We hire out machinery to industrial bakeries and need an arm that scores raised dough with water jets, because blades drag the dough and need constant cleaning. Each unit moves between bakeries several times a year. Our crews set it up, and people new to it run it. It is washed daily, knocked, stopped in mid-stroke and stored without power. With the drives off, a crew must be able to free a stuck arm. No water may run once the stop circuit trips.

Trays pass level on a belt and the arm stands beside it, anchored or free, on concrete. The jets must stay upright. The belt's drive takes up floor next to it, so the machine's front must clear it. Customers also fit their own tools, so the tool face is standard. Our cabinet (400 V drives, 24 V, two-channel stop circuit) and our pump stand apart.

| Need | Target or limit |
|---|---|
| Volume | 500 a year |
| Load at tool face, scoring tool included | 110 kg |
| Tool face | ISO 9409-1-125-6-M10 |
| Reach, centre of swing to middle of tray row | 2.1 m, dough tops 700 to 1,000 mm above floor |
| Sector served | 300° |
| Tray row | 20 loaves at 105 mm centres, one row every 6 s |
| Score depth | 3 to 6 mm |
| Jets after tool is refitted | within 2 mm |
| Water | 10 bar at most, 15 l/min at most |
| Stand's floor space, overhang included | 1.6 × 1.6 m |
| Clear under the front | 450 mm deep, 350 mm high |
| Mass | 1,700 kg at most |
| Washing | IP66 |
| Storage without losing position | 6 months |
| Back at work after an overrun | 2 hours |
| Purchase price, without cabinet and pump | €80,000 |

## Design

### What a two-metre row of jets asks for

Twenty loaves at 105 mm put the outer jets 19 × 105 = 1,995 mm apart. The tool is therefore a bar over 2 m long that must turn to line up with the trays. The load cases are holding 110 kg (1,080 N) at full stretch, an emergency stop, and an overrun into a stop.

### Reaching over the belt

| Choice | Option | At the brief's limits | Result |
|---|---|---|---|
| Layout | Gantry | needs feet beyond a row 2.1 m away; floor space is 1.6 m | out |
| | Arm with motors at elbow and wrist | payload loads the shoulder with 1,080 × (2.1 − 0.26) = 1,990 N·m; an 81 kg elbow drive adds up to 750 | out |
| | Parallel links, both arm motors at the shoulder | payload's share on the lower arm is 1,080 × 0.945 = 1,020 N·m | chosen |
| Jet control | Valve per nozzle | 20 valves and leads on a moving tool | out on price |
| | One valve, a check valve per nozzle | one lead | chosen |
| Main links | Welded steel | jigs, welding and stress relief 500 times a year | out on price |
| | Iron castings | patterns shared by 500 sets a year | chosen |

The arms are 945 and 1,025 mm long and open to 155°, which spans 1,923 mm. With 260 mm from swing axis to shoulder and 220 mm from wrist to tool, the reach is 2,403 mm. Two levelling parallelograms with 300 mm short sides keep the tool upright without a fifth motor.

### Four drives

| Axis | Needs | Motor through gears, at 85% | Reducer, rated / peak |
|---|---|---|---|
| 1, swing | payload 110 × 2.4² = 634 kg·m²; 60° in 1 s asks 2,660 N·m, plus the arms | 24 × 152.6 × 0.85 = 3,110 N·m | 3,136 / 7,840 |
| 2, lower arm | holds about 3,250 N·m at full reach, 3,580 in its worst pose (estimates, to be tested) | 24 × 192.75 × 0.85 = 3,930 N·m | 4,900 / 12,250 |
| 3, upper arm by crank and rod | holds about 1,750 N·m at full reach, 2,150 in its worst pose (estimates, to be tested) | 3,930 N·m | 4,900 / 12,250 |
| 4, tool | 40 kg bar, about 15 kg·m²; 90° in 0.6 s asks 270 N·m | 7 × 57 × 0.85 = 340 N·m | 412 / 1,029 |

Axes 1 to 3 share one motor type, and axes 2 and 3 share one reducer type, which serves the price and the spares stock. The reducers' own bearings carry the driven joints; the lower arm also rests on the crank through a roller bearing. At peak torque, with the crank 25° from its rod, the rod carries 11,700 / (0.4 × sin 25°) = 69 kN. The crank's neck is therefore solid; its corners see an estimated 175 MPa, still to be tested.

### Twenty jets from one valve

At 10 bar water leaves at 44.7 m/s. Twenty 0.5 mm orifices pass at most 20 × 0.196 mm² × 44.7 m/s = 10.5 l/min. At 0.6 mm that could be 15.2, over the limit. The manifold is a 20 × 4 mm tube. Its check valves keep it full, so the jets start and stop with the valve. A second valve in the base, also closed at rest, shuts off every hose on the robot when the stop circuit trips.

The bar hangs from a folded spine. A centring disc and a diamond dowel locate it. Play of 0.04 mm at the disc and 0.1 mm at the dowel would let the jet furthest from the dowel shift by (0.1 × 997.5 + 0.04 × 1,060) / 62.5 = 2.3 mm between fittings, 0.3 mm too far. The dowel's head is therefore ground to 9.97 ± 0.005 mm for a 10 H7 hole, which leaves 0.05 mm at most. The disc fits H7/g6, with 0.06 mm at most, tolerances included: (0.05 × 997.5 + 0.06 × 1,060) / 62.5 = 1.8 mm, however the bar is fitted.

### A foot that keeps back from the belt

The floor plate ends 535 mm behind the stand's front, and two box girders carry the robot forward over the gap. The payload alone tips this foot with 1,080 N × 2.55 m = 2.75 kN·m. The 400 kg stand, even if centred on the foot, returns 3,920 N × 0.445 m = 1.75 kN·m. With the arm out, the robot's own 925 kg stand at least 0.15 m ahead of the foot's edge and tip it with 1.36 kN·m more. Ballast centred on the foot would have to weigh 2,360 / (9.81 × 0.445) = 540 kg, which breaks the mass limit, so six M24 anchors must hold it; their pull in an emergency stop has to be worked out. Whenever they are not tight, a bolted brace must keep the arm folded back over the foot. The pose, its tipping margin and the brace's strength have to be worked out; until then, safe moving between bakeries is missed.

### Overruns that cost a small part

A steel pin under the frame meets a lug on the base just beyond ±165°. It holds the drive's peak torque (7,800 N·m / 0.275 m = 28.4 kN; × 108 mm / 6,283 mm³ = 490 MPa, against 650 yield if quenched and tempered), bends in a harder crash, and is pulled out through a recess in the base's front.

Polyurethane buffers catch the arms. Axis 2's absorb an estimated 540 J in 20 mm: a peak of 2 × 540 / 0.02 = 54 kN, or 10.4 kN·m at 192 mm radius. That estimate has to be checked for the work of the arms' weight, up to 3,580 × 0.02 / 0.192 = 370 J.

### Cables and hoses through the joints

Eight lines rise through the hollow swing reducer. The water hose turns in a swivel; the seven leads twist over 0.64 m: 165° / 0.64 m = 258° a metre, against 360° allowed. The wrist's lines run inside both arms and cross close to each axis. With the bar fitted, the controller keeps axis 4 within ±110° to protect the outer hoses.

### Materials and processes

| Pieces | Material | Process, and what it asks |
|---|---|---|
| Base, frame, arms, crank, wrist housing, link, drive rod, motor flanges | ductile iron | sand cast; 1.5° general draft, 3 mm stock, seats machined |
| Levelling rods | aluminium A356, T6 | cast, bored; estimated 127 MPa in an emergency stop against 190 yield |
| Shafts, rod pins, stop pin | 42CrMo4 | turned; bearing seats ground |
| Washers, support rings, tool disc | C45 | turned |
| Pinion | 16MnCr5 | turned, hobbed, hardened |
| Stand, spine, bar | stainless 304 | cut, folded or roll-formed, welded |
| Manifold, nozzles | stainless 304 | sawn tube; turned bar |
| Rod seals, cable guide | acetal | turned |
| Board box covers | aluminium 5052 | laser cut |

Motors, reducers, bearings, rubber seals, valves, connectors and latches are bought.

### Building and servicing it

1. Join frame, swing reducer and base, then bolt them to the stand over two guide sleeves.
2. Join lower arm and crank on the bench, hang them between the frame's cheeks, and fit both shoulder reducers from outside.
3. Fit the motors, upper arm, drive rod, wrist and levelling rods.
4. Pull in the harness, fill with oil, set the zeros and mount the bar.

For cleaning, eight latches free the bar's two covers, and the manifold comes out once its clamps, water tube and valve lead are undone. Four buttons on the frame release the brakes. On axes 2 and 3 a timer on the brake board does so in short pulses, so that an unpropped arm sinks in small steps; pulse length and brake wear have to be tested. Axes 1 and 4 cannot sink, and stay free to be pushed while their button is held. With the cabinet dead all four brakes would stay on, so each robot is to come with a 24 V lithium battery of 7 Ah, not yet in the model. Its plug takes the place of the cabinet's at the base's power inlet and has contacts for the brakes only, so drives and valves stay dead. All four brakes draw 4 A, which it gives for 7 / 4 = 1.75 hours.

### Check against the brief

| Target | Verdict |
|---|---|
| 500 a year | to be tested with the suppliers; castings and shared drives are chosen for it |
| 110 kg | to be tested; by estimate axis 2 has only about 9% of its rated torque in hand |
| Tool face | met: six M10 on a 125 mm circle, 80 mm pilot, 10 mm dowel |
| Reach 2.1 m | met: 2.37 m at the highest dough |
| Sector 300° | met: 330° |
| 20 loaves at 105 mm | met: 20 nozzles at 105 mm |
| Row every 6 s | to be tested |
| Score depth | to be tested; the main risk at 10 bar |
| Refit within 2 mm | met: 1.8 mm at worst |
| Water | met: 10 bar, 10.5 l/min |
| Floor space | met: 1,425 × 1,370 mm |
| Clear under front | met: 535 mm deep, 412 high |
| Moves between bakeries | missed: off its anchors the stand can tip until a brace holds the arm back |
| Anchored or free | anchored only: standing free, it tips at work; if the buyer needs that too, a longer foot with ballast has to be worked out |
| Mass 1,700 kg | met: 1,365 kg (robot 925, stand 400, bar 40); the castings may bring it to about 1,480, so the first is weighed |
| IP66 | to be tested; drives, board box and connectors are sealed singly, base and arms drain; the blackened tool disc and oil plugs would rust and need plating |
| Knocks | not shown: the nozzles stand 40 mm below the bar's cover and need a guard |
| New operators | open: the fence that must keep them from the arm is not in the model; the buyer must be asked who supplies it |
| 6 months' storage | to be tested; 17 Ah / 4,380 h allows the board 3.9 mA |
| Freeing a stuck arm | to be tested, with 24 V from the cabinet or, when it is dead, from the battery: the pulses on axes 2 and 3, and the pull that a hoist needs to raise an arm against its gears. Nothing balances the arms, so they must be propped before a brake is released |
| No water after a stop | to be tested; two valves closed at rest shut it off |
| Back in 2 hours | to be tested; one set screw holds the pin, and screws hold the buffers |
| €80,000 | not costed, so quotes must be gathered before release; castings, shared drives and the single jet valve serve it |

Other trade-offs: there are no encoders on the outputs, so the zeros rest on marks and pins. Axes 2 and 3 cannot both use their full ranges at once, because the arms must stay 25° to 155° apart. The levelling rods depend on their heat treatment. A soft one could bend in an emergency stop and tip the tool, so each must pass a hardness test before it is fitted.

### Falling arms and a tipping stand

The brace is not yet in the model that follows. It and the test of the brake pulses hold up the robot's release.

design.py (build123d, millimetres) builds the pieces and their assembly, and ends with product, the parts list, where each made piece names the folder of its shop programs. Its other words: bodies: what moves as one, the first standing still; joins: how the copies of a body hold; joints: a tree, each at 0 in the pose drawn; loops: pins that close a linkage; couples: gears, screws, belts and cables; cables: drawn only; order: each copy with the way it comes from, and how far; show: about six seconds of the product at work; stands: false if it is held, hung or bolted down; mounted: what a wall, door or bench holds; yearly: how many are made in a year; spec: the ratings, loads, sizes and flows of such a product; drives: what moves each axis; tools: tool points with their payload; unit: two parts of one bought reducer or screw. Part 1 of 5:

FILE: design.py
"""Four-axis parallel-link robot with a water-jet bar that scores dough, on its stand.

Each link is drawn with X forward, Y to the robot's left and Z up, the lower arm upright and the upper arm level.
"""
import functools
import math
from collections import namedtuple

from build123d import *


# ---- Axes
MOUNT_Z = 450  # mounting face above the floor
SHOULDER_X, SHOULDER_Z = 260, 742.5
LOWER_ARM, UPPER_ARM, CRANK = 945, 1025, 400
TOOL_X, TOOL_Z = 220, -251.5
LINK_ARM, LINK_FRONT, LINK_REAR = 300, 40, 152  # short sides of the levelling parallelograms, and their angles
TURN, LEAN, DIP, SPIN = -13, 79, 42, 12.5  # axes 1 to 4 as they stand
TURN_RANGE, LEAN_RANGE, DIP_RANGE, SPIN_RANGE = (-165, 165), (-40, 85), (-20, 120), (-300, 300)

# ---- Castings
DRAFT, STOCK, SPOT, LEAD = 1.5, 3, 2, 1  # degrees of draft, machining stock, depth of spot faces, lead-in chamfer of bores
P7, H7, G7 = 0.04, 0.02, 0.03  # a bearing's housing is so much under size; a reducer's or motor's seat is so much over, and a sliding bearing's so much
PITCH = {3: 0.5, 4: 0.7, 5: 0.8, 6: 1, 8: 1.25, 10: 1.5, 12: 1.75, 14: 2, 16: 2, 20: 2.5, 24: 3}
UP, DOWN, LEFT, RIGHT, FORE, AFT = (0, 0, 1), (0, 0, -1), (0, 1, 0), (0, -1, 0), (1, 0, 0), (-1, 0, 0)
SIDES = (1, -1)  # left, right
DOWEL_D, DOWEL_DEEP, BUFFER_HIGH, BUFFER_SOLE = 10, 10, 22, 6
DOWEL_PRESS = 0.03  # a dowel's shank is s6, in an H7 hole
DOWEL_HEAD, DOWEL_WAIST, DOWEL_FLANKS = 9.97, 8, 60  # every dowel stands beside a pilot, so its head is a diamond that only sets the angle: across its lands, across its relief, angle of its flanks
COUNTERSINK = 22.4  # ISO 10642, M10

# ---- Base
BASE_R, BASE_RIM, BASE_DECK, BASE_TOP, BASE_BACK, BASE_WALL = 336, 18, 175, 235, -410, 16
FOOT_TOP, PAD_TOP, PAD_HOLE_R = 52, 188, 305
PAD_ANGLES = [side * (20 + 15 * k) for side in SIDES for k in range(10)]
FOOT_BOLTS = [(sx * x, sy * y) for sx in SIDES for sy in SIDES for x, y in ((318, 252), (247, 322))]
SOLES, SOLE_D = [(sx * 282, sy * 287) for sx in SIDES for sy in SIDES], 184
SLEEVES, SLEEVE_D, SLEEVE_DEEP = [FOOT_BOLTS[0], FOOT_BOLTS[6]], 30, 12  # guide sleeves round two opposite bolts
PANEL_SCREWS = [(side * 195, z) for side in SIDES for z in (74, 152)]
BASE_BUFFER, EARTH = (-365, 152, 200), (-360, 100, 166)
BASE_LUG_TOP, TURN_SYNC_SCREWS = 255, [(-276, side * 8) for side in SIDES]

# ---- Axis 1: hollow cycloidal reducer, size 320
CARRIER_PILOT, CARRIER_SEAT, CARRIER_PCD = 190, 198, 290
OIL_ANGLES = (0, 120, 240)  # the carrier's oil holes; the front one drains
CARRIER_ANGLES = [a + 20 * k + 30 for a in OIL_ANGLES for k in range(4)]
TURRET_RIM, TURRET_SEAT, TURRET_LUG, TURRET_PCD, TURRET_PILOT, TURRET_FLANGE = 297, 319, 275, 414, 370, 440
TURRET_ANGLES = [22.5 * k for k in range(16)]
MODULE, PINION_TEETH, CENTRE_TEETH, TURN_CYCLOID = 2.5, 28, 120, 35.6
TURN_MOTOR_R, TURN_MOTOR_ANGLE, TURN_MOTOR_Z = MODULE * (PINION_TEETH + CENTRE_TEETH) / 2, 123.75, 436
TUBE_D, OIL_SEAL_D, OIL_SEAL_Z, COLLAR_TOP, GUIDE_D = 130, 160, 410, 425, 140
GUIDE_PCD, GUIDE_ANGLES = 158, (60, 180, 300)
GEAR_ROOF, GEAR_BEARING, GEAR_BEARING_Z = 387, (150, 166, 8), 396
GEAR_SPRING_FREE, GEAR_SPRING_FITTED = 4, 2  # the upper bearing slides in its seat under a wave spring, which takes up the heights' scatter
GEAR_SEAT_Z = GEAR_BEARING_Z + GEAR_SPRING_FITTED
STOP_X, STOP_D, STOP_DEEP, STOP_GROOVE_D, NOSE_Z, NOSE_WEB = 275, 40, 100, 36, 345, 44
STOP_SCREW, TURRET_R = (STOP_X, NOSE_Z + STOP_DEEP / 2), 237

# ---- Frame and shoulder drives: cycloidal reducers, size 500
FLOOR_LOW, FLOOR_TOP = 418, 450
CHEEK_FACE, CHEEK_SEAT, CHEEK_PILOT, CHEEK_FLANGE, CHEEK_PCD = 222, 194, 284, 325, 304
CHEEK_ANGLES = [90 * g + a for g in range(4) for a in (11, 34, 56, 79)]
FLANGE_Y, FLANGE_RING, FLANGE_HUB, FLANGE_HIGH, FLANGE_PILOT = 224, 14, 61, 133, 240
CASE_ANGLES, DOWEL_ANGLE = (0, 180), 90  # two screws and a dowel hold each reducer until its motor flange is on
OUTPUT_Y, OUTPUT_PILOT, OUTPUT_PCD, OUTPUT_GRIP = 118, 140, 200, 78
OUTPUT_ANGLES = [post + 13 * (k - 2.5) for post in (60, 180, 300) for k in range(6)]
SHOULDER_RATIO, TOOL_RATIO = 192.75, 57
BOX_FACE, BOX_BACK = 274, 164
BOX_SCREWS = [(88, 424), (225, 422), (358, 424), (378, 578), (200, 568), (88, 578)]
BOX_PORT, BATTERY = (225, 492), (302, 519)
BATTERY_LID, BATTERY_HATCH, LID_THICK = (132, 70, 8), (100, 44, 6), 3
LID_STUDS = [(BATTERY[0] + sx * 58, BATTERY[1] + sz * 27) for sx in SIDES for sz in SIDES]
BUTTONS = [(236 + 30 * k, 458) for k in range(4)]
Board = namedtuple("Board", "middle wide high")
MEASURING_BOARD, BRAKE_BOARD, BOARD_INSET, BOARD_THICK, STANDOFF = Board((143, 498), 84, 120), Board((305, 485), 76, 80), 6, 1.6, 15
SERIAL_PLUG, BATTERY_PLUG, BRAKE_INLET = (16, 53), (-36, 19), (0, -31)  # on the boards
MOTOR_PLUGS, BRAKE_LINKS = ([(x, -3 - 13 * k) for k in range(4)] for x in (-14, -34))
BUTTON_PLUGS, BRAKE_PLUGS = ([(x, 19 - 13 * k) for k in range(4)] for x in (-20, 20))
SIGNAL_PORTS = [(232, 484), (228, 470), (212, 474), (215, 492)]  # where the signal leads pass the box's port
BRAKE_PORT, SERIAL_PORT = (247, 488), (215, 514)
RISERS, RISER_R = {112: 12, 67: 12, 157: 12, 22: 9, 202: 8, 337: 12, 280: 19}, 26  # angle and diameter of each line in the centre tube
INLET_LINES, SIGNAL_LINES = {102: 12, 82: 12, 62: 7, 42: 9, 22: 12}, {-29: 8, -75: 12}  # y and diameter of each line behind the connector plate
ARM_LINES = {22: 9, 9: 8, -5: 12, -22: 19}  # and in the arms
BASE_CLAMP, BASE_CLAMP_SCREWS = (-320, 0, 74), [(0, y) for y in (-95, 0, 120)]
LOWER_CLAMP, LOWER_CLAMP_SCREWS, LOWER_PAD = (-22, 0, 505), [(sx * 10, sy * 22) for sx in SIDES for sy in SIDES], -60
UPPER_CLAMP, UPPER_CLAMP_SCREWS = (782, 0, 34), [(0, side * 37) for side in SIDES]
ARM_EARTH_Y, FRAME_EARTH, HUB_EARTHS, UPPER_EARTH = 30, (STOP_X, 22, 486), [(side * 9, 66, 0) for side in SIDES], (750, 34, UPPER_CLAMP[2])

# ---- Arms and rods
LOWER_WALL, UPPER_WALL = 14, 19
# height, back, front, right, left, crown of back and front
LOWER_ROWS = [(60, -76, 143, -65, 108, 7), (150, -70, 144, -65, 107, 9), (220, -60, 143, -70, 105, 11), (300, -53, 141, -102, 102, 13), (450, -46, 134, -100, 100, 15),
              (570, -45, 125, -103, 103, 15), (680, -48, 115, -120, 120, 13), (780, -54, 105, -135, 135, 11), (860, -60, 93, -140, 140, 9), (945, -71, 71, -141, 141, 6)]
# along the arm, half width, underside, ridge, height of the shoulder's bevel
UPPER_ROWS = [(-255, 68, 12, 62, 22), (-190, 75, 22, 136, 32), (-120, 78, 34, 186, 38), (-30, 80, 45, 205, 39), (100, 80, 50, 203, 38), (255, 79, 48, 190, 37),
              (520, 76, 24, 154, 30), (780, 73, -6, 104, 23), (1025, 70, -34, 47, 18)]
FORK_GAP, FORK_FACE, HUB_FACE, HUB_GAP, ELBOW_CUP = 104, 150, 100, 42, 117
TIP_GAP, TIP_FACE, TIP_BORE, WRIST_TRACK = 43, 82, 52, 50  # a wrist shaft's seal track passes the bore without touching it
EAR_R, EAR_SLOPE, EAR_FACE, EAR_BOSS, EAR_CAP = 82, 57, -68, -12, (100, 10)  # the lower arm's right ear, round the crank's bearing
CRANK_BEARING, CRANK_BEARING_Y, EAR_GROOVE = (60, 110, 34, 2), -58, (114, 4.15)  # it bears 28 kN when axis 1 stops hard; groove DIN 472, size 110
EAR_FLOOR = CRANK_BEARING_Y + CRANK_BEARING[2]
CRANK_HUB, CRANK_LUG, JOURNAL_ROOT = -72, -114, CRANK_BEARING_Y - 3
ROD_Y, CLEVIS_RIGHT, CLEVIS_LEFT, CLEVIS_SLOT, CLEVIS_BOSS = -36, -105, 33, (-70, 1), -2
KEEPER_R, KEEPER_ANGLES, KEEPER_DEEP = 39, (-70, 35), 3  # in crank and upper arm a screwed washer overlaps the rod shaft's head
LUG_FLANKS, LUG_R, LUG_LONG, LUG_ROOT, LUG_TOP = (82, 64), 192, 88, 98, 137  # the lower arm's stop lug: angles of its flanks, radius, and y
ARM_BUFFER, ARM_BUFFER_Y, ARM_BUFFER_SCREWS = (84, 28, 50), 123, ((-26, 0), (26, 0))  # an overrun at full speed and load, 540 J, squeezes it by 20, with 10400 N m
OVERRUN, ELBOW_STOP, TAIL_STRIKE = 2, 66.5, 240  # degrees from axis 2's range to its stops; the elbow's swing to its buffers, and where they meet the tail
LEAN_PIN, DIP_PIN, ZERO_PIN_D = (200, sum(LUG_FLANKS) / 2), (190, 62), 8  # radius and angle of the holes that line up at the zero of axes 2 and 3
CRANK_BUFFERS = [(-62, 20, 340), (-62, -82, 340)]
TAIL_BUFFER = (-286, 0, 98)
LINK_Y, LINK_HALF, LINK_IN, LINK_OUT, LINK_CUPS = -219, 19, -170, -268, (-202, -224)
LINK_RIBS, LINK_RIB_R = (10, 190), 61  # on its hub, front and rear
PIN_REACH, PIN_D, PIN_DEEP, PIN_BACK = 31, 35, 26, 36  # from a pin's seat to the middle of its rod; its stub; from its seat to the head of the screw that draws it in
UPPER_ROD_Y, LOWER_ROD_Y = LINK_Y + LINK_HALF + PIN_REACH, LINK_Y - LINK_HALF - PIN_REACH
ROD_BOW, CIRCLIP_GROOVE = 62, (75, 2.65)  # DIN 472, size 72

# ---- Wrist: cycloidal reducer, size 40
WRIST_GAP, WRIST_FACE, WRIST_CUP = 85, 134, 98
HORN_OUT, HORN_PAD = UPPER_ROD_Y + PIN_REACH, -99
HORN_BOSSES = [(228, 160), (228, 110), (188, 135), (188, 85)]
WRIST_MOTOR_Z, WRIST_SEAT, WRIST_PILOT, WRIST_PCD = -88, -160, 160, 175
WRIST_ANGLES = [45 * k + 22.5 for k in range(8)]
DISC_D, DISC_HIGH, DISC_PCD, DISC_SEAT, DISC_DOWEL = 160, 38, 56, 23, (-50, 0)
SYNC_FLAT, TOOL_SYNC_SCREWS = 90, [(side * 14, 42) for side in SIDES]  # on the reducer's flange
EAR_PLUGS = [(0, side * 119, 55) for side in SIDES]
CLIP_SCREW, CLIP_SLOPE, CLIP_EYE = (90, -74, -114), 40, (-18, 8)  # the clip that keeps the user cable above the bar
TOOL_PCD, TOOL_PILOT = 125, 80  # ISO 9409-1-125-6-M10
TOOL_ANGLES = [60 * k + 30 for k in range(6)]

# ---- Servo motors: square, length, pilot, bolt circle, bolt, shaft, its length, key width
Motor = namedtuple("Motor", "square length pilot pcd bolt shaft reach key stator bore")
MAIN_MOTOR, WRIST_MOTOR = Motor(176, 235, 114.3, 200, 12, 35, 79, 10, 160, 106), Motor(126, 152, 110, 145, 8, 22, 45, 6, 90, 63)
CORNERS = (45, 135, 225, 315)
PLUG_D, PLUG_PITCH = 20, 1.5


# ======== Shapes that many pieces share

def polar(r, angle, about=(0, 0)):
    return about[0] + r * math.cos(math.radians(angle)), about[1] + r * math.sin(math.radians(angle))


def circle(d, angles, about=(0, 0)):
    return [polar(d / 2, a, about) for a in angles]


def level(z, spots):
    return [(x, y, z) for x, y in spots]


def beside(y, spots):
    return [(x, y, z) for x, z in spots]


def outward(side, y=0, spot=(0, 0)):
    """A place whose z points to the robot's left (1) or right (-1), and whose y points up."""
    return Pos(spot[0], y, spot[1]) * Rot(0, 0, 90 + 90 * side) * Rot(90, 0, 0)


SHOULDER = (SHOULDER_X, SHOULDER_Z)
FRONT_PIN, REAR_PIN, FRAME_PIN = polar(LINK_ARM, LINK_FRONT), polar(LINK_ARM, LINK_REAR), polar(LINK_ARM, LINK_REAR, SHOULDER)
TURN_MOTOR = polar(TURN_MOTOR_R, TURN_MOTOR_ANGLE)
TURN_PLUG = polar(116, TURN_MOTOR_ANGLE + 62, TURN_MOTOR)
DRAIN_ANGLE, DRAIN_R, DRAIN_Z = 78.75, 240, 368
DECK_PLUG = (*polar(270, PAD_ANGLES[5]), PAD_TOP - 6)
VENT_WAY = (*polar(1, TURN_MOTOR_ANGLE - 90), 0)
TURN_VENT = Plane((*polar(103, TURN_MOTOR_ANGLE - 90, polar(30, TURN_MOTOR_ANGLE, TURN_MOTOR)), 390), z_dir=VENT_WAY).location
ARM_BUFFERS = [outward(-1, LUG_ROOT) * Rot(0, 0, angle) * Pos(LUG_R, 0) * Rot(-side * (90 + DRAFT), 0, 0) * Pos(0, side * (ARM_BUFFER_Y - LUG_ROOT)) for side, angle in zip(SIDES, LUG_FLANKS)]
ELBOW_BUFFERS = [Pos(0, 0, LOWER_ARM) * Rot(0, -ELBOW_STOP, 0) * Pos(-TAIL_STRIKE, side * 73, -BUFFER_HIGH) for side in SIDES]
# Grease goes in between the link's bearings, passes through both, and leaves by a relief valve before the cap and one before the seal
LINK_PORTS = [Rot(0, 90 - LINK_RIBS[rib], 0) * Pos(0, LINK_Y, LINK_RIB_R) * Rot(math.copysign(DRAFT, LINK_Y - y), 0, 0) * Pos(0, y - LINK_Y) for rib, y in ((1, sum(LINK_CUPS) / 2), (0, -250), (1, -183))]
KEEPERS = circle(2 * KEEPER_R, KEEPER_ANGLES, (-CRANK, 0))
CLIP = Plane(CLIP_SCREW, (0, *polar(-1, CLIP_SLOPE)), AFT).location
FLANGE_PLUGS = [(0, 110), (0, -110)]
WRIST_PLUG = (TOOL_X + 80, 0)


def board_holes(board, about=(0, 0)):
    return [(about[0] + sx * (board.wide / 2 - BOARD_INSET), about[1] + sy * (board.high / 2 - BOARD_INSET)) for sx in SIDES for sy in SIDES]


BOARD_SCREWS = [spot for board in (MEASURING_BOARD, BRAKE_BOARD) for spot in board_holes(board, board.middle)]


def outline(*corners):
    """A sketch through corners (u, v), or (u, v, radius) where they are rounded."""
    if sum(a[0] * b[1] - a[1] * b[0] for a, b in zip(corners, corners[1:] + corners[:1])) < 0:
        corners = corners[::-1]
    points, turns = [Vector(c[:2]) for c in corners], []
    for corner, before, at, after in zip(corners, points[-1:] + points, points, points[1:] + points[:1]):
        back, on = (before - at).normalized(), (after - at).normalized()
        half, r = math.radians(back.get_angle(on)) / 2, sum(corner[2:])
        turns.append((at + back * r / math.tan(half), at + (back + on).normalized() * (r / math.sin(half) - r), at + on * r / math.tan(half)) if r else (at,))
    edges = []
    for turn, following in zip(turns, turns[1:] + turns[:1]):
        edges += [Edge.make_three_point_arc(*turn)] if turn[1:] else []
        edges.append(Edge.make_line(turn[-1], following[0]))
    return Face(Wire(edges))


def oblong(centre, long, wide, radius, angle=0):
    with BuildSketch() as shape:
        with Locations(centre):
            RectangleRounded(long, wide, radius, rotation=angle)
    return shape.sketch


def slab(sketch, low, high, parting=None, edge=4, draft=DRAFT, at=Location()):
    """A cast plate: the sketch is its outline at the parting, from which it is drafted; its free edges are rounded."""
    parting = (low + high) / 2 if parting is None else parting
    with BuildPart() as plate:
        if low < parting:
            extrude(sketch, parting - low, taper=draft)
            mirror(about=Plane.XY, mode=Mode.REPLACE)
        if high > parting:
            extrude(sketch, high - parting, taper=draft)
        if edge:
            fillet([e for f in plate.faces().filter_by(Plane.XY) if abs(f.center().Z) > 0.1 for e in f.edges()], edge)
    return at * Pos(0, 0, parting) * plate.part


def cheek(sketch, right, left, parting=None, edge=4, draft=DRAFT):
    """A slab that stands upright: its sketch is in X and Z, its thickness runs along Y."""
    return slab(sketch, -left, -right, None if parting is None else -parting, edge, draft, outward(-1))


def prism(sketch, plane, start, end):
    with BuildPart() as block:
        extrude(plane.offset(start) * sketch, end - start, dir=plane.z_dir)
    return block.part


def turned(*profile, at=Location()):
    """A solid of revolution about z, through corners (r, z)."""
    with BuildPart() as piece:
        revolve(Plane.XZ * outline(*profile), Axis.Z)
    return at * piece.part


def boss(d, high, at, edge=3, draft=3):
    """A drafted round boss that rises from its place."""
    return turned((0, 0), (d / 2, 0), (d / 2 - high * math.tan(math.radians(draft)), high, edge), (0, high), at=at)


def barrel(d, spot, right, left, parting=None, edge=4):
    """A round hub along Y, drafted both ways from its parting."""
    parting, slope = (right + left) / 2 if parting is None else parting, math.tan(math.radians(DRAFT))
    return turned((0, right), (d / 2 - slope * (parting - right), right, edge), (d / 2, parting), (d / 2 - slope * (left - parting), left, edge), (0, left), at=outward(1, 0, spot))


def evened(rows, count):
    """Rows at even steps, on curves that pass through the given ones without overshoot."""
    rates = [[(v - u) / (b[0] - a[0]) for u, v in zip(a, b)] for a, b in zip(rows, rows[1:])]
    slopes = [rates[0], *([2 * p * q / (p + q) if p * q > 0 else 0 for p, q in zip(a, b)] for a, b in zip(rates, rates[1:])), rates[-1]]
    out = []
    for i in range(count):
        x = rows[0][0] + i * (rows[-1][0] - rows[0][0]) / (count - 1)
        k = max(j for j in range(len(rows) - 1) if rows[j][0] <= x)
        h = rows[k + 1][0] - rows[k][0]
        t = (x - rows[k][0]) / h
        out.append([(1 + 2 * t) * (1 - t) ** 2 * a + t * (1 - t) ** 2 * h * p + t * t * (3 - 2 * t) * b + t * t * (t - 1) * h * q for a, b, p, q in zip(rows[k], rows[k + 1], slopes[k], slopes[k + 1])])
    return out


def lofted(sections):
    with BuildPart() as shape:
        loft(sections)
    return shape.part


def less(body, *rooms):
    with BuildPart() as shape:
        add(body)
        for room in rooms:
            add(room, mode=Mode.SUBTRACT)
    return shape.part


# A machined feature: its mouths lie at spots, and the tool comes from way.
#   face: a round face; depth is how far the cut reaches above it.   back: the same, on the far side of a bore.
#   bore: a seat with a shoulder.   through: a seat without one.   sink: a counterbore.   drill, countersink, ream, tap: holes.
Cut = namedtuple("Cut", "kind name spots way d depth pitch lead", defaults=(STOCK + 1, None, LEAD))


def pilot_hole(cut):
    """Diameter and depth of the hole that is drilled first."""
    if cut.kind != "tap":
        return (cut.d, cut.depth) if cut.kind != "ream" else (cut.d - (0.2 if cut.d < 13 else 0.5), cut.depth + 0.5)
    pitch = cut.pitch or PITCH[cut.d]
    return round(cut.d - pitch + 0.01, 1), cut.depth + 2 * pitch


def cutter(cut):
    r, deep = cut.d / 2, cut.depth
    if cut.kind in ("face", "back"):
        deep = deep if cut.kind == "face" else -deep
        return turned((0, 0), (r, 0), (r, deep), (0, deep))
    if cut.kind in ("bore", "through") and cut.lead:
        return turned((0, 0.5), (r + LEAD + 0.5, 0.5), (r, -LEAD), (r, -deep), (0, -deep))
    if cut.kind in ("bore", "through", "sink"):
        return turned((0, 1), (r, 1), (r, -deep), (0, -deep))
    if cut.kind == "drill":
        return turned((0, 3), (r, 3), (r, -deep), (0, -deep - 0.6 * r))
    if cut.kind == "countersink":
        return turned((0, 1), (COUNTERSINK / 2, 1), (COUNTERSINK / 2, 0), (r, r - COUNTERSINK / 2), (r, -deep), (0, -deep))
    core, drilled = pilot_hole(cut)
    return turned((0, 1), (r, 1), (r, -deep), (core / 2, -deep), (core / 2, -drilled), (0, -drilled - 0.3 * core))


def cutters(cuts):
    return [Plane(spot, z_dir=cut.way).location * tool for cut in cuts for tool in [cutter(cut)] for spot in cut.spots]


def cut_at(place, kind, name, spots, *sizes):
    """A Cut in a slanted face, whose place has z pointing out of the metal."""
    return Cut(kind, name, [tuple((place * Pos(spot)).position) for spot in spots], tuple(place.z_axis.direction), *sizes)


def pin_cuts(name, spot, y, side):
    """A rod pin's seat in a face that looks left (1) or right (-1). A screw from behind clamps the pin's collar to that face"""
    return [Cut("bore", name, beside(y, [spot]), (0, side, 0), PIN_D, PIN_DEEP + 1),
            Cut("countersink", "pin screw", beside(y - side * PIN_BACK, [spot]), (0, -side, 0), 11, PIN_BACK - PIN_DEEP)]


def threads(cuts):
    return [{"male": False, "d": cut.d, "pitch": cut.pitch or PITCH[cut.d], "from": list(spot), "to": list(Vector(spot) - Vector(cut.way) * cut.depth)} for cut in cuts if cut.kind == "tap" for spot in cut.spots]


def machined(skin, rooms, cuts):
    """A casting: its skin, less what the cores leave hollow, less what is machined."""
    with BuildPart() as casting:
        add(less(skin, *rooms))
        add(cutters([c for c in cuts if c.kind in ("face", "back")]), mode=Mode.SUBTRACT)
        add(cutters([c for c in cuts if c.kind not in ("face", "back")]), mode=Mode.SUBTRACT)
    return casting.part


# ======== Base

def base_notch(grow=0):
    """The recess in the base's front through which the stop pin is changed."""
    return prism(outline((-104 - grow, 207), (-58 - grow, 68 - grow, 14), (58 + grow, 68 - grow, 14), (104 + grow, 207)), Plane.YZ.rotated((0, -DRAFT, 0)), 228 - grow, 366)


@functools.cache
def base_skin():
    with BuildPart() as foot:
        add(slab(outline((262, 112, 10), (382, 212, 20), (382, 360, 28), (190, 360, 24), (112, 262, 10)), BASE_RIM, FOOT_TOP + SPOT, BASE_RIM, 6))
        add(slab(oblong(SOLES[0], 166, 80, 39, -45), -STOCK, BASE_RIM, BASE_RIM, 2, 8))
        gusset = lofted([Plane.XY.offset(z) * oblong(((285 + tip) / 2, 0), tip - 285, wide, 8) for z, tip, wide in ((30, 402, 26), (BASE_DECK - 7, 340, 19))])
        gusset = gusset.fillet(5, gusset.edges().group_by(Axis.Z)[-1])
        add([Rot(0, 0, 45) * Pos(0, side * 93, 0) * gusset for side in SIDES])
    with BuildPart() as base:
        add(turned((0, BASE_RIM), (BASE_R + 2, BASE_RIM), (BASE_R - 5, BASE_DECK, 10), (216, BASE_DECK + 4, 14), (200, 196, 14), (198, BASE_TOP + STOCK, 2), (0, BASE_TOP + STOCK)))
        pad = slab(oblong((280, 0), 84, 48, 7), BASE_DECK - 4, PAD_TOP, BASE_DECK - 4, 3, 8)
        add([Rot(0, 0, a) * pad for a in PAD_ANGLES])  # seats for a movable stop
        add(base_notch(), mode=Mode.SUBTRACT)
        add(slab(oblong((-324, 0), 168, 380, 14), BASE_RIM, BASE_DECK + 7, BASE_RIM, 6))  # connector bay
        add(prism(outline((-212, BASE_RIM), (212, BASE_RIM), (212, 178, 10), (-212, 178, 10)), Plane.YZ, BASE_BACK, BASE_BACK + 22))
        add(slab(oblong((-284, 0), 64, 92, 16), BASE_DECK, BASE_LUG_TOP, BASE_DECK, 8, 3))  # lug for the stop pin
        add(slab(oblong((-250, 0), 40, 42, 10), BASE_DECK, BASE_LUG_TOP - 2, BASE_DECK, 4, 3))  # its rib
        add([slab(oblong((-368, side * 92), 26, 50, 6), BASE_DECK, PAD_TOP, BASE_DECK, 2, 8) for side in SIDES])  # pads on the bay's deck
        add(slab(oblong(BASE_BUFFER[:2], 54, 54, 8), BASE_DECK - 5, BASE_BUFFER[2], BASE_DECK - 5, 2, 3))
        other = foot.part.mirror(Plane.XZ)
        add([foot.part, other, Rot(0, 0, 180) * foot.part, Rot(0, 0, 180) * other])
    return base.part


@functools.cache
def base_rooms():
    inner, roof = BASE_R - BASE_WALL, BASE_DECK - BASE_WALL
    with BuildPart() as room:
        add(turned((0, -20), (inner + 3, -20), (inner - 5, roof, 12), (190, roof + 4, 14), (174, CARRIER_SEAT - SPOT, 8), (0, CARRIER_SEAT - SPOT)))
        add(prism(outline((-168, -20), (168, -20), (166, 166, 14), (-166, 166, 14)), Plane.YZ, BASE_BACK - 30, -200))
        add(base_notch(BASE_WALL), mode=Mode.SUBTRACT)
        rib = slab(outline((340, 24), (300, 24, 10), (200, 140, 30), (176, 200), (340, 200)), -7, 7, edge=4, at=Rot(90, 0, 0))
        add([Rot(0, 0, side * a) * rib for side in SIDES for a in (32, 62, 118, 140)], mode=Mode.SUBTRACT)
    return [room.part]


BASE_CUTS = [
    Cut("face", "soles", level(0, SOLES), DOWN, SOLE_D),
    Cut("bore", "guide sleeves", level(0, SLEEVES), DOWN, SLEEVE_D, SLEEVE_DEEP),
    Cut("sink", "seats of the carrier screws", level(CARRIER_SEAT - SPOT, circle(CARRIER_PCD, CARRIER_ANGLES)), DOWN, 26, SPOT),
    Cut("face", "reducer face", [(0, 0, BASE_TOP)], UP, 404),
    Cut("through", "reducer pilot", [(0, 0, BASE_TOP)], UP, CARRIER_PILOT + H7, 40),
    Cut("sink", "seats of the foot bolts", level(FOOT_TOP + SPOT, FOOT_BOLTS), UP, 40, SPOT),
    Cut("sink", "O-ring recesses", level(BASE_TOP, circle(CARRIER_PCD, OIL_ANGLES)), UP, 30, 2.4),
    Cut("sink", "seat of the deck plug", level(PAD_TOP, [DECK_PLUG[:2]]), UP, 34, PAD_TOP - DECK_PLUG[2]),
    Cut("drill", "carrier screws", level(BASE_TOP, circle(CARRIER_PCD, CARRIER_ANGLES)), UP, 17.5, 40),
    Cut("drill", "foot bolts", level(FOOT_TOP, FOOT_BOLTS), UP, 22, 56),
    Cut("tap", "levelling screws", level(FOOT_TOP + SPOT, [(sx * x, sy * y) for sx in SIDES for sy in SIDES for x, y in ((354, 332), (316, 334), (356, 294))]), UP, 16, 40),
    Cut("tap", "movable stop", level(PAD_TOP, circle(2 * PAD_HOLE_R, PAD_ANGLES)), UP, 12, 16),
    Cut("tap", "buffer", [BASE_BUFFER], UP, 8, 16),
    Cut("tap", "deck plug", [DECK_PLUG], UP, PLUG_D, 25, PLUG_PITCH),
    Cut("tap", "sync plate", level(BASE_LUG_TOP, TURN_SYNC_SCREWS), UP, 4, 9),
    Cut("tap", "user holes", [(-330, side * 118, BASE_DECK + 7) for side in SIDES], UP, 8, 9),
    *[Cut("drill", "setting-out mark", level(BASE_RIM + 9, [polar(BASE_R + 2, a)]), (*polar(1, a), 0), 8, 2) for a in (-90, 0, 90)],
    Cut("tap", "earth", [EARTH], DOWN, 6, 9),
    Cut("tap", "connector plate", [(BASE_BACK, y, z) for y, z in PANEL_SCREWS], AFT, 6, 13),
    Cut("tap", "oil drain", [(200, 0, 217)], FORE, PLUG_D, 17, PLUG_PITCH),
    Cut("drill", "oil way", [(200, 0, 217)], FORE, 8, 62),
    Cut("drill", "oil way from the reducer", [(CARRIER_PCD / 2, 0, BASE_TOP)], UP, 6, 18),
]


def make_base():
    return machined(base_skin(), base_rooms(), BASE_CUTS)


# ======== Frame

RIGHT_CHEEK, RIGHT_PLATE, CHEEK_PLATE = (-213, -163), (-192, -167), (140, 165)  # y of the right cheek's sides, of its plate with the lifting eye, and of the left cheek's
# The board box dips under the motor flange.
BOX_RIM = [(76, 412, 16), (368, 412, 16), (393, 592, 12), (345, 592, 10), (SHOULDER_X, 556, 150), (170, 592, 30), (76, 592, 16)]
BOX_OPENING = [(96, 432, 16), (351, 432, 16), (369, 568, 12), (SHOULDER_X, 538, 150), (160, 570, 30), (96, 570, 16)]


@functools.cache
def frame_skin():
    with BuildPart() as frame:
        add(turned((0, TURRET_RIM), (TURRET_R, TURRET_RIM), (TURRET_R - 2, 354, 8), (182, 357, 6), (180, 404, 8), (104, 406, 6), (100, COLLAR_TOP + STOCK, 2), (0, COLLAR_TOP + STOCK)))
        add(slab(oblong(TURN_MOTOR, 194, 194, 34, TURN_MOTOR_ANGLE), 340, TURN_MOTOR_Z + STOCK, 380, 3))
        add(slab(oblong(TURN_PLUG, 52, 52, 25), 343, TURN_MOTOR_Z + STOCK - 1, 384, 3))
        add(boss(46, 80, Rot(0, 0, DRAIN_ANGLE) * Pos(DRAIN_R - 80, 0, DRAIN_Z) * Rot(0, 90, 0)))
        add(boss(44, 12, TURN_VENT * Pos(0, 0, -12)))
        add(cheek(outline((60, FLOOR_LOW - 3, 8), (384, FLOOR_LOW - 3, 12), (398, FLOOR_TOP, 8), (110, FLOOR_TOP, 20)), -200, 200, edge=3, draft=0.5))  # floor
        add(cheek(outline((140, 395, 6), (200, NOSE_Z - STOCK, 10), (350, NOSE_Z - STOCK, 16), (392, 432, 6), (140, 432, 6)), -60, 60, edge=3))  # nose
        add(slab(outline((20, -176, 8), (120, -140, 60), (176, -40, 60), (176, 60, 60), (130, 176, 20), (62, 176, 12), (62, 90, 12), (108, 0, 60), (62, -90, 30)), 352, 424))  # saddle between turret and floor
        add(slab(oblong((STOP_X, 0), 62, 110, 12), FLOOR_TOP - 5, FRAME_EARTH[2], FLOOR_TOP - 5, 6, 5))
        # right cheek, with the horn for the lower rod
        add(cheek(outline((-40, 396, 8), (60, 396, 8), (75, FLOOR_LOW, 8), (370, FLOOR_LOW, 24), (440, 690, 60), (400, 840, 60), (270, 912, 60), (120, 908, 100), (-78, 990, 58), (-56, 820, 80), (25, 700, 200), (25, 450, 30)), *RIGHT_CHEEK, edge=7))
        add(barrel(362, SHOULDER, -CHEEK_FACE - STOCK, -150, edge=6))
        add(cheek(outline((300, 700), (436, 640, 12), (470, 884, 36), (330, 930, 30), (250, 930, 12), (220, 880)), *RIGHT_PLATE, edge=5))
        add(cheek(outline((345, 440), (390, 440), (424, 575, 14), (362, 645, 10), (335, 615, 10), (378, 562, 14)), -180, -122, edge=7))
        add(barrel(88, FRAME_PIN, LOWER_ROD_Y + PIN_REACH - STOCK, -190, -205))
        # left cheek, with the board box
        add(cheek(outline((72, 414, 14), (382, 414, 22), (445, 700, 60), (420, 790), (100, 790), (72, 700, 60)), 143, CHEEK_FACE - 3, edge=8))
        add(barrel(378, SHOULDER, 146, CHEEK_FACE + STOCK, edge=8))
        add(cheek(outline((300, 590), (425, 590, 12), (470, 884, 36), (345, 928, 30), (310, 958, 14), (250, 952, 30), (140, 930, 30), (75, 820, 12), (120, 700)), *CHEEK_PLATE, edge=5))
        add(cheek(Face(outline(*BOX_RIM).outer_wire().offset_2d(2.4)), 190, BOX_FACE + STOCK, 190, 0))
        add(cheek(oblong((237, 490), 192, 106, 10), 136, 148, 148, 3, 10))  # raised panel round the box's port
        add([cheek(oblong((438, 676), 22, 44, 4), right + 1, left - 1, edge=2) for right, left in (RIGHT_PLATE, CHEEK_PLATE)])  # pads on the cheeks' front edges
        for side, flank, lean in zip(SIDES, LUG_FLANKS, LEAN_RANGE):  # the stops of axis 2, which the arm's buffers meet squarely
            angle, inner, outer = flank - lean + side * OVERRUN, LUG_R - LUG_LONG / 2, LUG_R + LUG_LONG / 2
            corners = [(*polar(side * (ARM_BUFFER[2] + behind), angle + 90, polar(r, angle, SHOULDER)), 4) for r, behind in ((inner, 0), (outer, 0), (outer, 22), (110, 80))]
            add(cheek(outline(*corners), ARM_BUFFER_Y - 13, CHEEK_PLATE[1] - 2, 152, 2))
    return frame.part


@functools.cache
def frame_rooms():
    with BuildPart() as gears:
        add(turned((0, 280), (166, 280), (165, 387, 5), (0, 387)))
        add(slab(oblong(TURN_MOTOR, 146, 146, 50, TURN_MOTOR_ANGLE), 353, 404, edge=5))
        add(boss(56, 18, Pos(*TURN_MOTOR, 358) * Rot(180, 0, 0)))
        add(slab(oblong(polar(90, TURN_MOTOR_ANGLE + 62, TURN_MOTOR), 70, 26, 12, TURN_MOTOR_ANGLE + 62), 362, 400))
    return [gears.part,
            cheek(Face(outline(*BOX_OPENING).outer_wire().offset_2d(3)), BOX_BACK, BOX_FACE + 5, BOX_FACE + 5, 0),
            prism(oblong(BOX_PORT, 72, 72, 35), Plane.XZ, -BOX_BACK - 5, -130),
            prism(oblong((228, 492), 172, 70, 34), Plane.XZ, 150, 230),  # window for the right motor's leads
            cheek(outline((-22, 838, 8), (62, 880, 8), (62, 715, 8)), -180, -155, -155, 4),
            *[cheek(outline((244, 362, 6), (338, 362, 6), (358, 410, 6), (244, 410, 6)), *sorted((side * NOSE_WEB, side * 70)), side * 70, 3) for side in SIDES],
            prism(oblong((209, 388), 42, 46, 10), Plane.XZ, -70, 70),  # this and the next two core out heavy sections
            boss(50, 47, outward(-1, LOWER_ROD_Y + PIN_REACH + PIN_BACK + 47, FRAME_PIN), 8),
            cheek(oblong((110, 614), 34, 50, 12), 130, 185, 130, 6),
            *[barrel(46, (424, 851), *sorted((side * 128, side * 200))) for side in SIDES]]  # lifting eyes


FRAME_CUTS = [
    Cut("bore", "reducer flange", [(0, 0, TURRET_RIM)], DOWN, TURRET_FLANGE + 2, TURRET_SEAT - TURRET_RIM),
    Cut("bore", "reducer pilot", [(0, 0, TURRET_SEAT)], DOWN, TURRET_PILOT + H7, 18),
    Cut("bore", "gear bearing seat", [(0, 0, GEAR_ROOF)], DOWN, GEAR_BEARING[1] + G7, GEAR_SEAT_Z - GEAR_ROOF),
    Cut("bore", "oil seal seat", [(0, 0, GEAR_SEAT_Z)], DOWN, OIL_SEAL_D, OIL_SEAL_Z - GEAR_SEAT_Z, lead=0),
    Cut("face", "stop pin seat", [(STOP_X, 0, NOSE_Z)], DOWN, 56),
    Cut("bore", "stop pin", [(STOP_X, 0, NOSE_Z)], DOWN, STOP_D, STOP_DEEP),
    Cut("face", "collar", [(0, 0, COLLAR_TOP)], UP, 180, 15),
    Cut("through", "cable guide seat", [(0, 0, COLLAR_TOP)], UP, GUIDE_D, 20),
    Cut("face", "motor face", level(TURN_MOTOR_Z, [TURN_MOTOR]), UP, 280),
    Cut("through", "motor pilot", level(TURN_MOTOR_Z, [TURN_MOTOR]), UP, MAIN_MOTOR.pilot + H7, 34),
    *[cut for side in SIDES for cut in (
        Cut("face", "cheek", beside(side * CHEEK_FACE, [SHOULDER]), (0, side, 0), 340),
        Cut("bore", "reducer flange", beside(side * CHEEK_FACE, [SHOULDER]), (0, side, 0), CHEEK_FLANGE + 1, CHEEK_FACE - CHEEK_SEAT),
        Cut("through", "shoulder pilot", beside(side * CHEEK_SEAT, [SHOULDER]), (0, side, 0), CHEEK_PILOT + H7, CHEEK_SEAT - 120),
        Cut("tap", "reducer screws", beside(side * CHEEK_SEAT, circle(CHEEK_PCD, CHEEK_ANGLES, SHOULDER)), (0, side, 0), 12, 25),
        Cut("tap", "case screws", beside(side * CHEEK_SEAT, circle(CHEEK_PCD, CASE_ANGLES, SHOULDER)), (0, side, 0), 8, 17),
        Cut("ream", "case dowel", beside(side * CHEEK_SEAT, circle(CHEEK_PCD, [DOWEL_ANGLE], SHOULDER)), (0, side, 0), DOWEL_D, DOWEL_DEEP))],
    Cut("face", "pin seat", beside(LOWER_ROD_Y + PIN_REACH, [FRAME_PIN]), RIGHT, 92),
    *pin_cuts("rod pin", FRAME_PIN, LOWER_ROD_Y + PIN_REACH, -1),
    Cut("tap", "turret screws", level(TURRET_SEAT, circle(TURRET_PCD, TURRET_ANGLES)), DOWN, 12, 20),
    Cut("tap", "motor screws", level(TURN_MOTOR_Z, circle(MAIN_MOTOR.pcd, [TURN_MOTOR_ANGLE + a for a in CORNERS], TURN_MOTOR)), UP, 12, 21),
    Cut("tap", "oil filler", level(TURN_MOTOR_Z, [TURN_PLUG]), UP, PLUG_D, 40, PLUG_PITCH),
    Cut("tap", "oil level plug", level(DRAIN_Z, [polar(DRAIN_R, DRAIN_ANGLE)]), (*polar(1, DRAIN_ANGLE), 0), PLUG_D, 17, PLUG_PITCH),
    Cut("drill", "oil way", level(DRAIN_Z, [polar(DRAIN_R, DRAIN_ANGLE)]), (*polar(1, DRAIN_ANGLE), 0), 12, 80),
    cut_at(TURN_VENT, "tap", "vent plug", [(0, 0)], PLUG_D, 36, PLUG_PITCH),
    Cut("tap", "stop pin's set screw", beside(-NOSE_WEB, [STOP_SCREW]), RIGHT, 10, NOSE_WEB - STOP_D / 2 + 4),
    Cut("ream", "zero of axis 2", beside(CHEEK_PLATE[1], [polar(*LEAN_PIN, SHOULDER)]), LEFT, ZERO_PIN_D, 27),
    Cut("ream", "zero of axis 3", beside(RIGHT_PLATE[0], [polar(*DIP_PIN, SHOULDER)]), RIGHT, ZERO_PIN_D, 30),
    Cut("drill", "zero mark of axis 1", [(-TURRET_R, 0, TURRET_RIM + 12)], AFT, 3, 2),
    Cut("tap", "earth", [FRAME_EARTH], UP, 6, 9),
    Cut("tap", "cable guide", level(COLLAR_TOP, circle(GUIDE_PCD, GUIDE_ANGLES)), UP, 4, 10),
    Cut("tap", "board standoffs", beside(BOX_BACK, BOARD_SCREWS), LEFT, 4, 10),
    Cut("tap", "cover screws", beside(BOX_FACE, BOX_SCREWS), LEFT, 6, 14),
]


def make_frame():
    with BuildPart() as frame:
        add(machined(frame_skin(), frame_rooms(), FRAME_CUTS))
        extrude(Plane.XZ.offset(-BOX_FACE) * oblong(BOX_PORT, 360, 220, 10), STOCK + 1, dir=LEFT, mode=Mode.SUBTRACT)  # the box's rim is faced
    return frame.part


@functools.cache
def motor_flange_skin():
    with BuildPart() as flange:
        add(turned((0, -STOCK), (165.5, -STOCK), (166, 2), (165, FLANGE_RING + SPOT, 2), (137, FLANGE_RING + SPOT, 3), (134, FLANGE_HUB, 6), (0, FLANGE_HUB)))
        add(slab(oblong((0, 0), 182, 182, 18), FLANGE_HUB - 5, FLANGE_HIGH + STOCK, FLANGE_HUB - 5, 0))
        fillet(flange.edges(Select.NEW), 3)
    return flange.part


@functools.cache
def motor_flange_rooms():
    return [turned((0, -20), (117, -20), (115, FLANGE_HUB - 18, 8), (72, FLANGE_HUB - 16, 10), (68, FLANGE_HIGH - 20, 8), (0, FLANGE_HIGH - 20))]


MOTOR_FLANGE_CUTS = [
    Cut("face", "reducer face", [(0, 0, 0)], DOWN, 336),
    Cut("bore", "reducer pilot", [(0, 0, 0)], DOWN, FLANGE_PILOT + H7, 14),
    Cut("face", "motor face", [(0, 0, FLANGE_HIGH)], UP, 250),
    Cut("through", "motor pilot", [(0, 0, FLANGE_HIGH)], UP, MAIN_MOTOR.pilot + H7, 22),
    Cut("sink", "screw seats", level(FLANGE_RING + SPOT, circle(CHEEK_PCD, CHEEK_ANGLES)), UP, 21, SPOT),
    Cut("drill", "reducer screws", level(FLANGE_RING, circle(CHEEK_PCD, CHEEK_ANGLES)), UP, 13.5, 17),
    Cut("tap", "motor screws", level(FLANGE_HIGH, circle(MAIN_MOTOR.pcd, CORNERS)), UP, 12, 27),
    Cut("tap", "oil plugs", level(FLANGE_HUB, FLANGE_PLUGS), UP, PLUG_D, 22, PLUG_PITCH),
]


def make_motor_flange():
    return machined(motor_flange_skin(), motor_flange_rooms(), MOTOR_FLANGE_CUTS)


# ======== Lower arm and crank, about the shoulder

def lower_section(z, back, front, right, left, crown, wall=0):
    back, front, right, left, r = back + wall, front - wall, right + wall, left - wall, 10 if wall else 15
    return Plane.XY.offset(z) * outline((back, 0), (back + crown, right, r), (front - crown, right, r), (front, 0), (front - crown, left, r), (back + crown, left, r))


def scoop(grow=0):
    """The hollow in the lower arm's front into which the upper arm folds."""
    half = FORK_GAP - 1 + grow
    return prism(outline((-grow, 0), (10 - grow, -half, 48 + grow), (160, -half), (160, half), (10 - grow, half, 48 + grow)), Plane((118, 0, 636)).rotated((0, -28, 0)), -60, 260)


def hub_pad():
    return lofted([Plane.XZ.offset(-y) * oblong((0, 0), long, wide, 5) for y, long, wide in ((HUB_EARTHS[0][1], 58, 28), (84, 88, 60))])


def hub_recess():
    """The sunk middle of the hub's inner face, and the ring of dimples round it."""
    with BuildPart() as recess:
        add(turned((0, 70), (122, 70), (122, 77), (78, 77), (74, 81), (0, 81), at=outward(1)))
        add([boss(19, 5, outward(1, 76, spot), 0, 10) for spot in HUB_RING])
    return less(recess.part, hub_pad())


def ear_boss():
    return turned((0, -32), (78, -32), (77, -20, 3), (69, -20), (68, EAR_BOSS, 3), (0, EAR_BOSS), at=outward(1))


@functools.cache
def lower_arm_skin():
    with BuildPart() as arm:
        loft([lower_section(*row) for row in evened(LOWER_ROWS, 34)])
        for side in SIDES:
            add(turned((0, 0), (74, 0), (72, 46, 7), (63, 46), (62, FORK_FACE + STOCK - 99), (0, FORK_FACE + STOCK - 99), at=outward(side, side * 99, (0, LOWER_ARM))))
        add(turned((0, 78), (138, 78, 5), (137, 112, 4), (127, 112), (126, OUTPUT_Y + STOCK), (0, OUTPUT_Y + STOCK), at=outward(1)))
        heel = (-EAR_R, -EAR_R / math.tan(math.radians(90 - EAR_SLOPE) / 2))  # where the two edges meet that touch the ear's round
        add(cheek(outline((*heel, EAR_R), (*polar(400, EAR_SLOPE, heel), 20), (132, 130, 10), (-62, 130, 10), (-EAR_R, 40, 60)), EAR_FACE, -28, -34, 5))
        add([ear_boss(), hub_pad()])
        add(cheek(outline(*[(*polar(LUG_R + side * end * LUG_LONG / 2, angle), 4) for side, angle in zip(SIDES, LUG_FLANKS) for end in SIDES]), LUG_ROOT, LUG_TOP, LUG_ROOT, 2))  # stop lug
        add([slab(oblong((0, 0), 56, 49, 8), -55, 0, -55, 2, at=at) for at in ELBOW_BUFFERS])  # pads for the tail's buffers
        add(prism(oblong((-29, 340), 154, 96, 10), Plane.YZ, CRANK_BUFFERS[0][0], -32))  # pad for the crank's buffers
        add(prism(oblong(LOWER_CLAMP[1:], 72, 68, 10), Plane.YZ, LOWER_PAD, -35))  # pad for the screws of the harness clamp
    return arm.part

@functools.cache
def lower_arm_rooms():
    hollow = lofted([lower_section(*row, LOWER_WALL) for row in evened(LOWER_ROWS, 35)[2:29]])
    return [less(hollow, scoop(LOWER_WALL), prism(oblong((30, 110), 300, 110, 5), Plane.XZ, 26, 120), prism(oblong((30, 140), 300, 150, 5), Plane.XZ, -130, -77),
                 prism(oblong(LOWER_CLAMP[1:], 90, 44, 8), Plane.YZ, LOWER_PAD, LOWER_CLAMP[0])),
            less(prism(outline((-27, -20), (77.5, -20), (77.5, 133, 14), (-27, 133, 14)), Plane.YZ.rotated((0, 8, 0)), -130, 160), hub_pad(), ear_boss()),  # arch between the foot's ears
            prism(oblong((36, 24), 150, 90, 20), Plane.XY, 70, 150),
            prism(outline((-FORK_GAP, 1040), (-FORK_GAP, 805, 45), (FORK_GAP, 805, 45), (FORK_GAP, 1040)), Plane.YZ, -100, 130),
            scoop(),
            prism(oblong((0, 780), 96, 190, 40), Plane.YZ, -90, 2),  # the harness leaves here
            cheek(oblong((40, 548), 79, 220, 28, 3), -150, 150, edge=0),
            hub_recess()]


def output_cuts(side, thread):
    """The face for a shoulder reducer's carrier. The screws pass through the carrier from the motor's side, where a straight driver reaches them"""
    y, way = side * OUTPUT_Y, (0, side, 0)
    return [Cut("face", "reducer face", [(0, y, 0)], way, 260),
            Cut("bore", "reducer pilot", [(0, y, 0)], way, OUTPUT_PILOT + H7, 8),
            Cut("tap", "output screws", beside(y, OUTPUT_HOLES), way, 12, thread),
            Cut("ream", "output dowel", beside(y, circle(OUTPUT_PCD, [DOWEL_ANGLE])), way, DOWEL_D, DOWEL_DEEP + 1)]


OUTPUT_HOLES = circle(OUTPUT_PCD, [DOWEL_ANGLE + a for a in OUTPUT_ANGLES])
HUB_RING = OUTPUT_HOLES + circle(OUTPUT_PCD, [DOWEL_ANGLE + gap + 14 * k for gap in (0, 120, 240) for k in (-1, 0, 1)])
LOWER_ARM_CUTS = [
    *output_cuts(1, 44),
    *[cut for side in SIDES for at in [lambda y: [(0, side * y, LOWER_ARM)]] for cut in (
        Cut("face", "fork", at(FORK_FACE), (0, side, 0), 130),
        Cut("bore", "bearing seat", at(FORK_FACE), (0, side, 0), 95 - P7, FORK_FACE - ELBOW_CUP),
        Cut("bore", "V-ring room", at(ELBOW_CUP), (0, side, 0), 86, 9, lead=0),
        Cut("through", "shaft way", at(ELBOW_CUP - 9), (0, side, 0), 73, 6, lead=0))],
    Cut("bore", "crank bearing seat", [(0, EAR_FACE, 0)], RIGHT, CRANK_BEARING[1] - P7, EAR_FLOOR - EAR_FACE),
    Cut("back", "circlip groove", [(0, CRANK_BEARING_Y - EAR_GROOVE[1], 0)], RIGHT, *EAR_GROOVE),
    Cut("through", "cap seat", [(0, EAR_FLOOR, 0)], RIGHT, EAR_CAP[0], EAR_BOSS - EAR_FLOOR + 1, lead=0),
    *[cut_at(at, "tap", "arm buffer", ARM_BUFFER_SCREWS, 6, 12) for at in ARM_BUFFERS],
    *[cut_at(at, "tap", "elbow buffer", [(0, 0)], 8, 15) for at in ELBOW_BUFFERS],
    Cut("tap", "crank buffers", CRANK_BUFFERS, AFT, 8, 15),
    Cut("drill", "harness clamp", [(LOWER_PAD, y, LOWER_CLAMP[2] + z) for z, y in LOWER_CLAMP_SCREWS], AFT, 6.6, LOWER_CLAMP[0] - LOWER_PAD + 1),
    Cut("tap", "earth", HUB_EARTHS, RIGHT, 6, 9),
    Cut("ream", "zero of axis 2", beside(LUG_TOP, [polar(*LEAN_PIN)]), LEFT, ZERO_PIN_D, 12),
]


def make_lower_arm():
    return machined(lower_arm_skin(), lower_arm_rooms(), LOWER_ARM_CUTS)


def clevis_slot(*corners):
    """The gap for the drive rod's eye, with a boss left standing for the thrust washer."""
    return less(prism(outline(*corners), Plane.XZ, -CLEVIS_SLOT[1], -CLEVIS_SLOT[0]), boss(60, 7, outward(-1, CLEVIS_SLOT[1] + 2, (-CRANK, 0)), 0.5))


def clevis_cuts(keeper):
    return [Cut("sink", "seat of the keeper", beside(CLEVIS_RIGHT, [keeper]), RIGHT, 25, KEEPER_DEEP),
            Cut("through", "shaft head seat", [(-CRANK, CLEVIS_RIGHT, 0)], RIGHT, 62, 37),
            Cut("face", "thrust face", [(-CRANK, CLEVIS_BOSS, 0)], RIGHT, 61),
            Cut("through", "shaft seat", [(-CRANK, CLEVIS_LEFT, 0)], LEFT, 48, 39),
            Cut("tap", "keeper screw", beside(CLEVIS_RIGHT + KEEPER_DEEP, [keeper]), RIGHT, 8, 17)]


@functools.cache
def crank_skin():
    # behind the shoulder, right, left, underside, top; the solid neck runs straight from the hub's rim to the clevis
    rows = [(35, -113, -75, -131, 92), (95, -113, -75, -120, 80), (160, -113, -73, -106, 66), (215, -111, -63, -94, 54), (270, -107, 12, -81, 51), (330, -103, 29, -68, 52), (CRANK, -101, 30, -52, 52)]
    with BuildPart() as crank:
        loft([Plane.YZ.offset(-x) * oblong(((right + left) / 2, (low + high) / 2), left - right, high - low, 9) for x, right, left, low, high in evened(rows, 27)])
        add(barrel(112, (-CRANK, 0), CLEVIS_RIGHT, CLEVIS_LEFT))
        add(cheek(oblong((-352, 46), 60, 20, 5), CLEVIS_RIGHT + 7, CLEVIS_LEFT - 7, edge=2, draft=0.5))  # pads that meet the lower arm's buffers
        add(cheek(oblong((132, 0), 20, 64, 4), -110, -78, -90, 2))  # pad on the hub's rim
        add(cheek(outline(*[(*polar(r, DIP_PIN[1] + a), 8) for r, a in ((124, -24), (208, -8), (208, 8), (124, 24))]), CRANK_LUG, -82, -90, 3))  # lug for the zero pin
        add(turned((0, -OUTPUT_Y - STOCK), (126, -OUTPUT_Y - STOCK), (127, -115), (137, -115, 4), (138, -90), (137, CRANK_HUB, 5), (43, CRANK_HUB, 2), (42, JOURNAL_ROOT + STOCK), (35, JOURNAL_ROOT + STOCK), (34, EAR_FLOOR + STOCK),
                   (0, EAR_FLOOR + STOCK), at=outward(1)))
    return crank.part


@functools.cache
def crank_rooms():
    with BuildPart() as room:
        add(clevis_slot((-470, -82), (-335, -82), (-326, -20, 20), (-150, 46), (-150, 90), (-470, 90)))
        add(prism(outline((-338, 90), (-286, -5, 28), (-150, 46), (-150, 90)), Plane.XZ, -CLEVIS_LEFT, -CLEVIS_SLOT[1]))  # the left jaw sweeps down to the slot's floor
    return [room.part]


CRANK_CUTS = [
    *output_cuts(-1, 31),
    Cut("ream", "zero of axis 3", beside(CRANK_LUG, [polar(*DIP_PIN)]), RIGHT, ZERO_PIN_D, 34),
    Cut("face", "journal's end", [(0, EAR_FLOOR, 0)], LEFT, 74),
    Cut("sink", "thread reliefs", beside(CRANK_HUB, HUB_RING), LEFT, 18, 19),
    *clevis_cuts(KEEPERS[0]),
]
CRANK_JOURNAL = CRANK_BEARING[0] - 0.02  # g6: it floats in its bearing, for the two reducers locate crank and arm; the hub is solid, and keeps the reducer's oil in


def make_crank():
    with BuildPart() as crank:
        add(machined(crank_skin(), crank_rooms(), CRANK_CUTS))
        r = CRANK_JOURNAL / 2
        add(turned((r, JOURNAL_ROOT), (r + 15, JOURNAL_ROOT), (r + 15, EAR_FLOOR + LEAD), (r - 2 * LEAD, EAR_FLOOR + LEAD), (r, EAR_FLOOR - LEAD), at=outward(1)), mode=Mode.SUBTRACT)
    return crank.part


# ======== Upper arm, about the elbow

UPPER_WINDOWS = [((101, 112), 206, -1), ((629, 66), 146, -6), ((888, 25), 138, -8)]  # middle, length, slope
UPPER_BOSSES = [(317, 113), (317, 73), (795, 58), (795, 18), (-26, 94), (-76, 94)]
UPPER_HOLES = [(256, 126), (256, 86), (731, 68), (731, 31)]
UPPER_BOSS_Y, GAUGE_PAD, GAUGE_PAD_Y = 85, (85, 162), 82


def upper_section(x, half, low, high, bevel, wall=0):
    half, low, high, bevel, inset = half - wall, low + 0.7 * wall, high - 0.8 * wall, bevel - 0.25 * wall, 17 - 0.2 * wall
    return Plane.YZ.offset(x) * outline((0, low), (half, low + 3, 8), (half, high - bevel, 12), (half - inset, high - 4, 10), (0, high), (inset - half, high - 4, 10), (-half, high - bevel, 12), (-half, low + 3, 8))
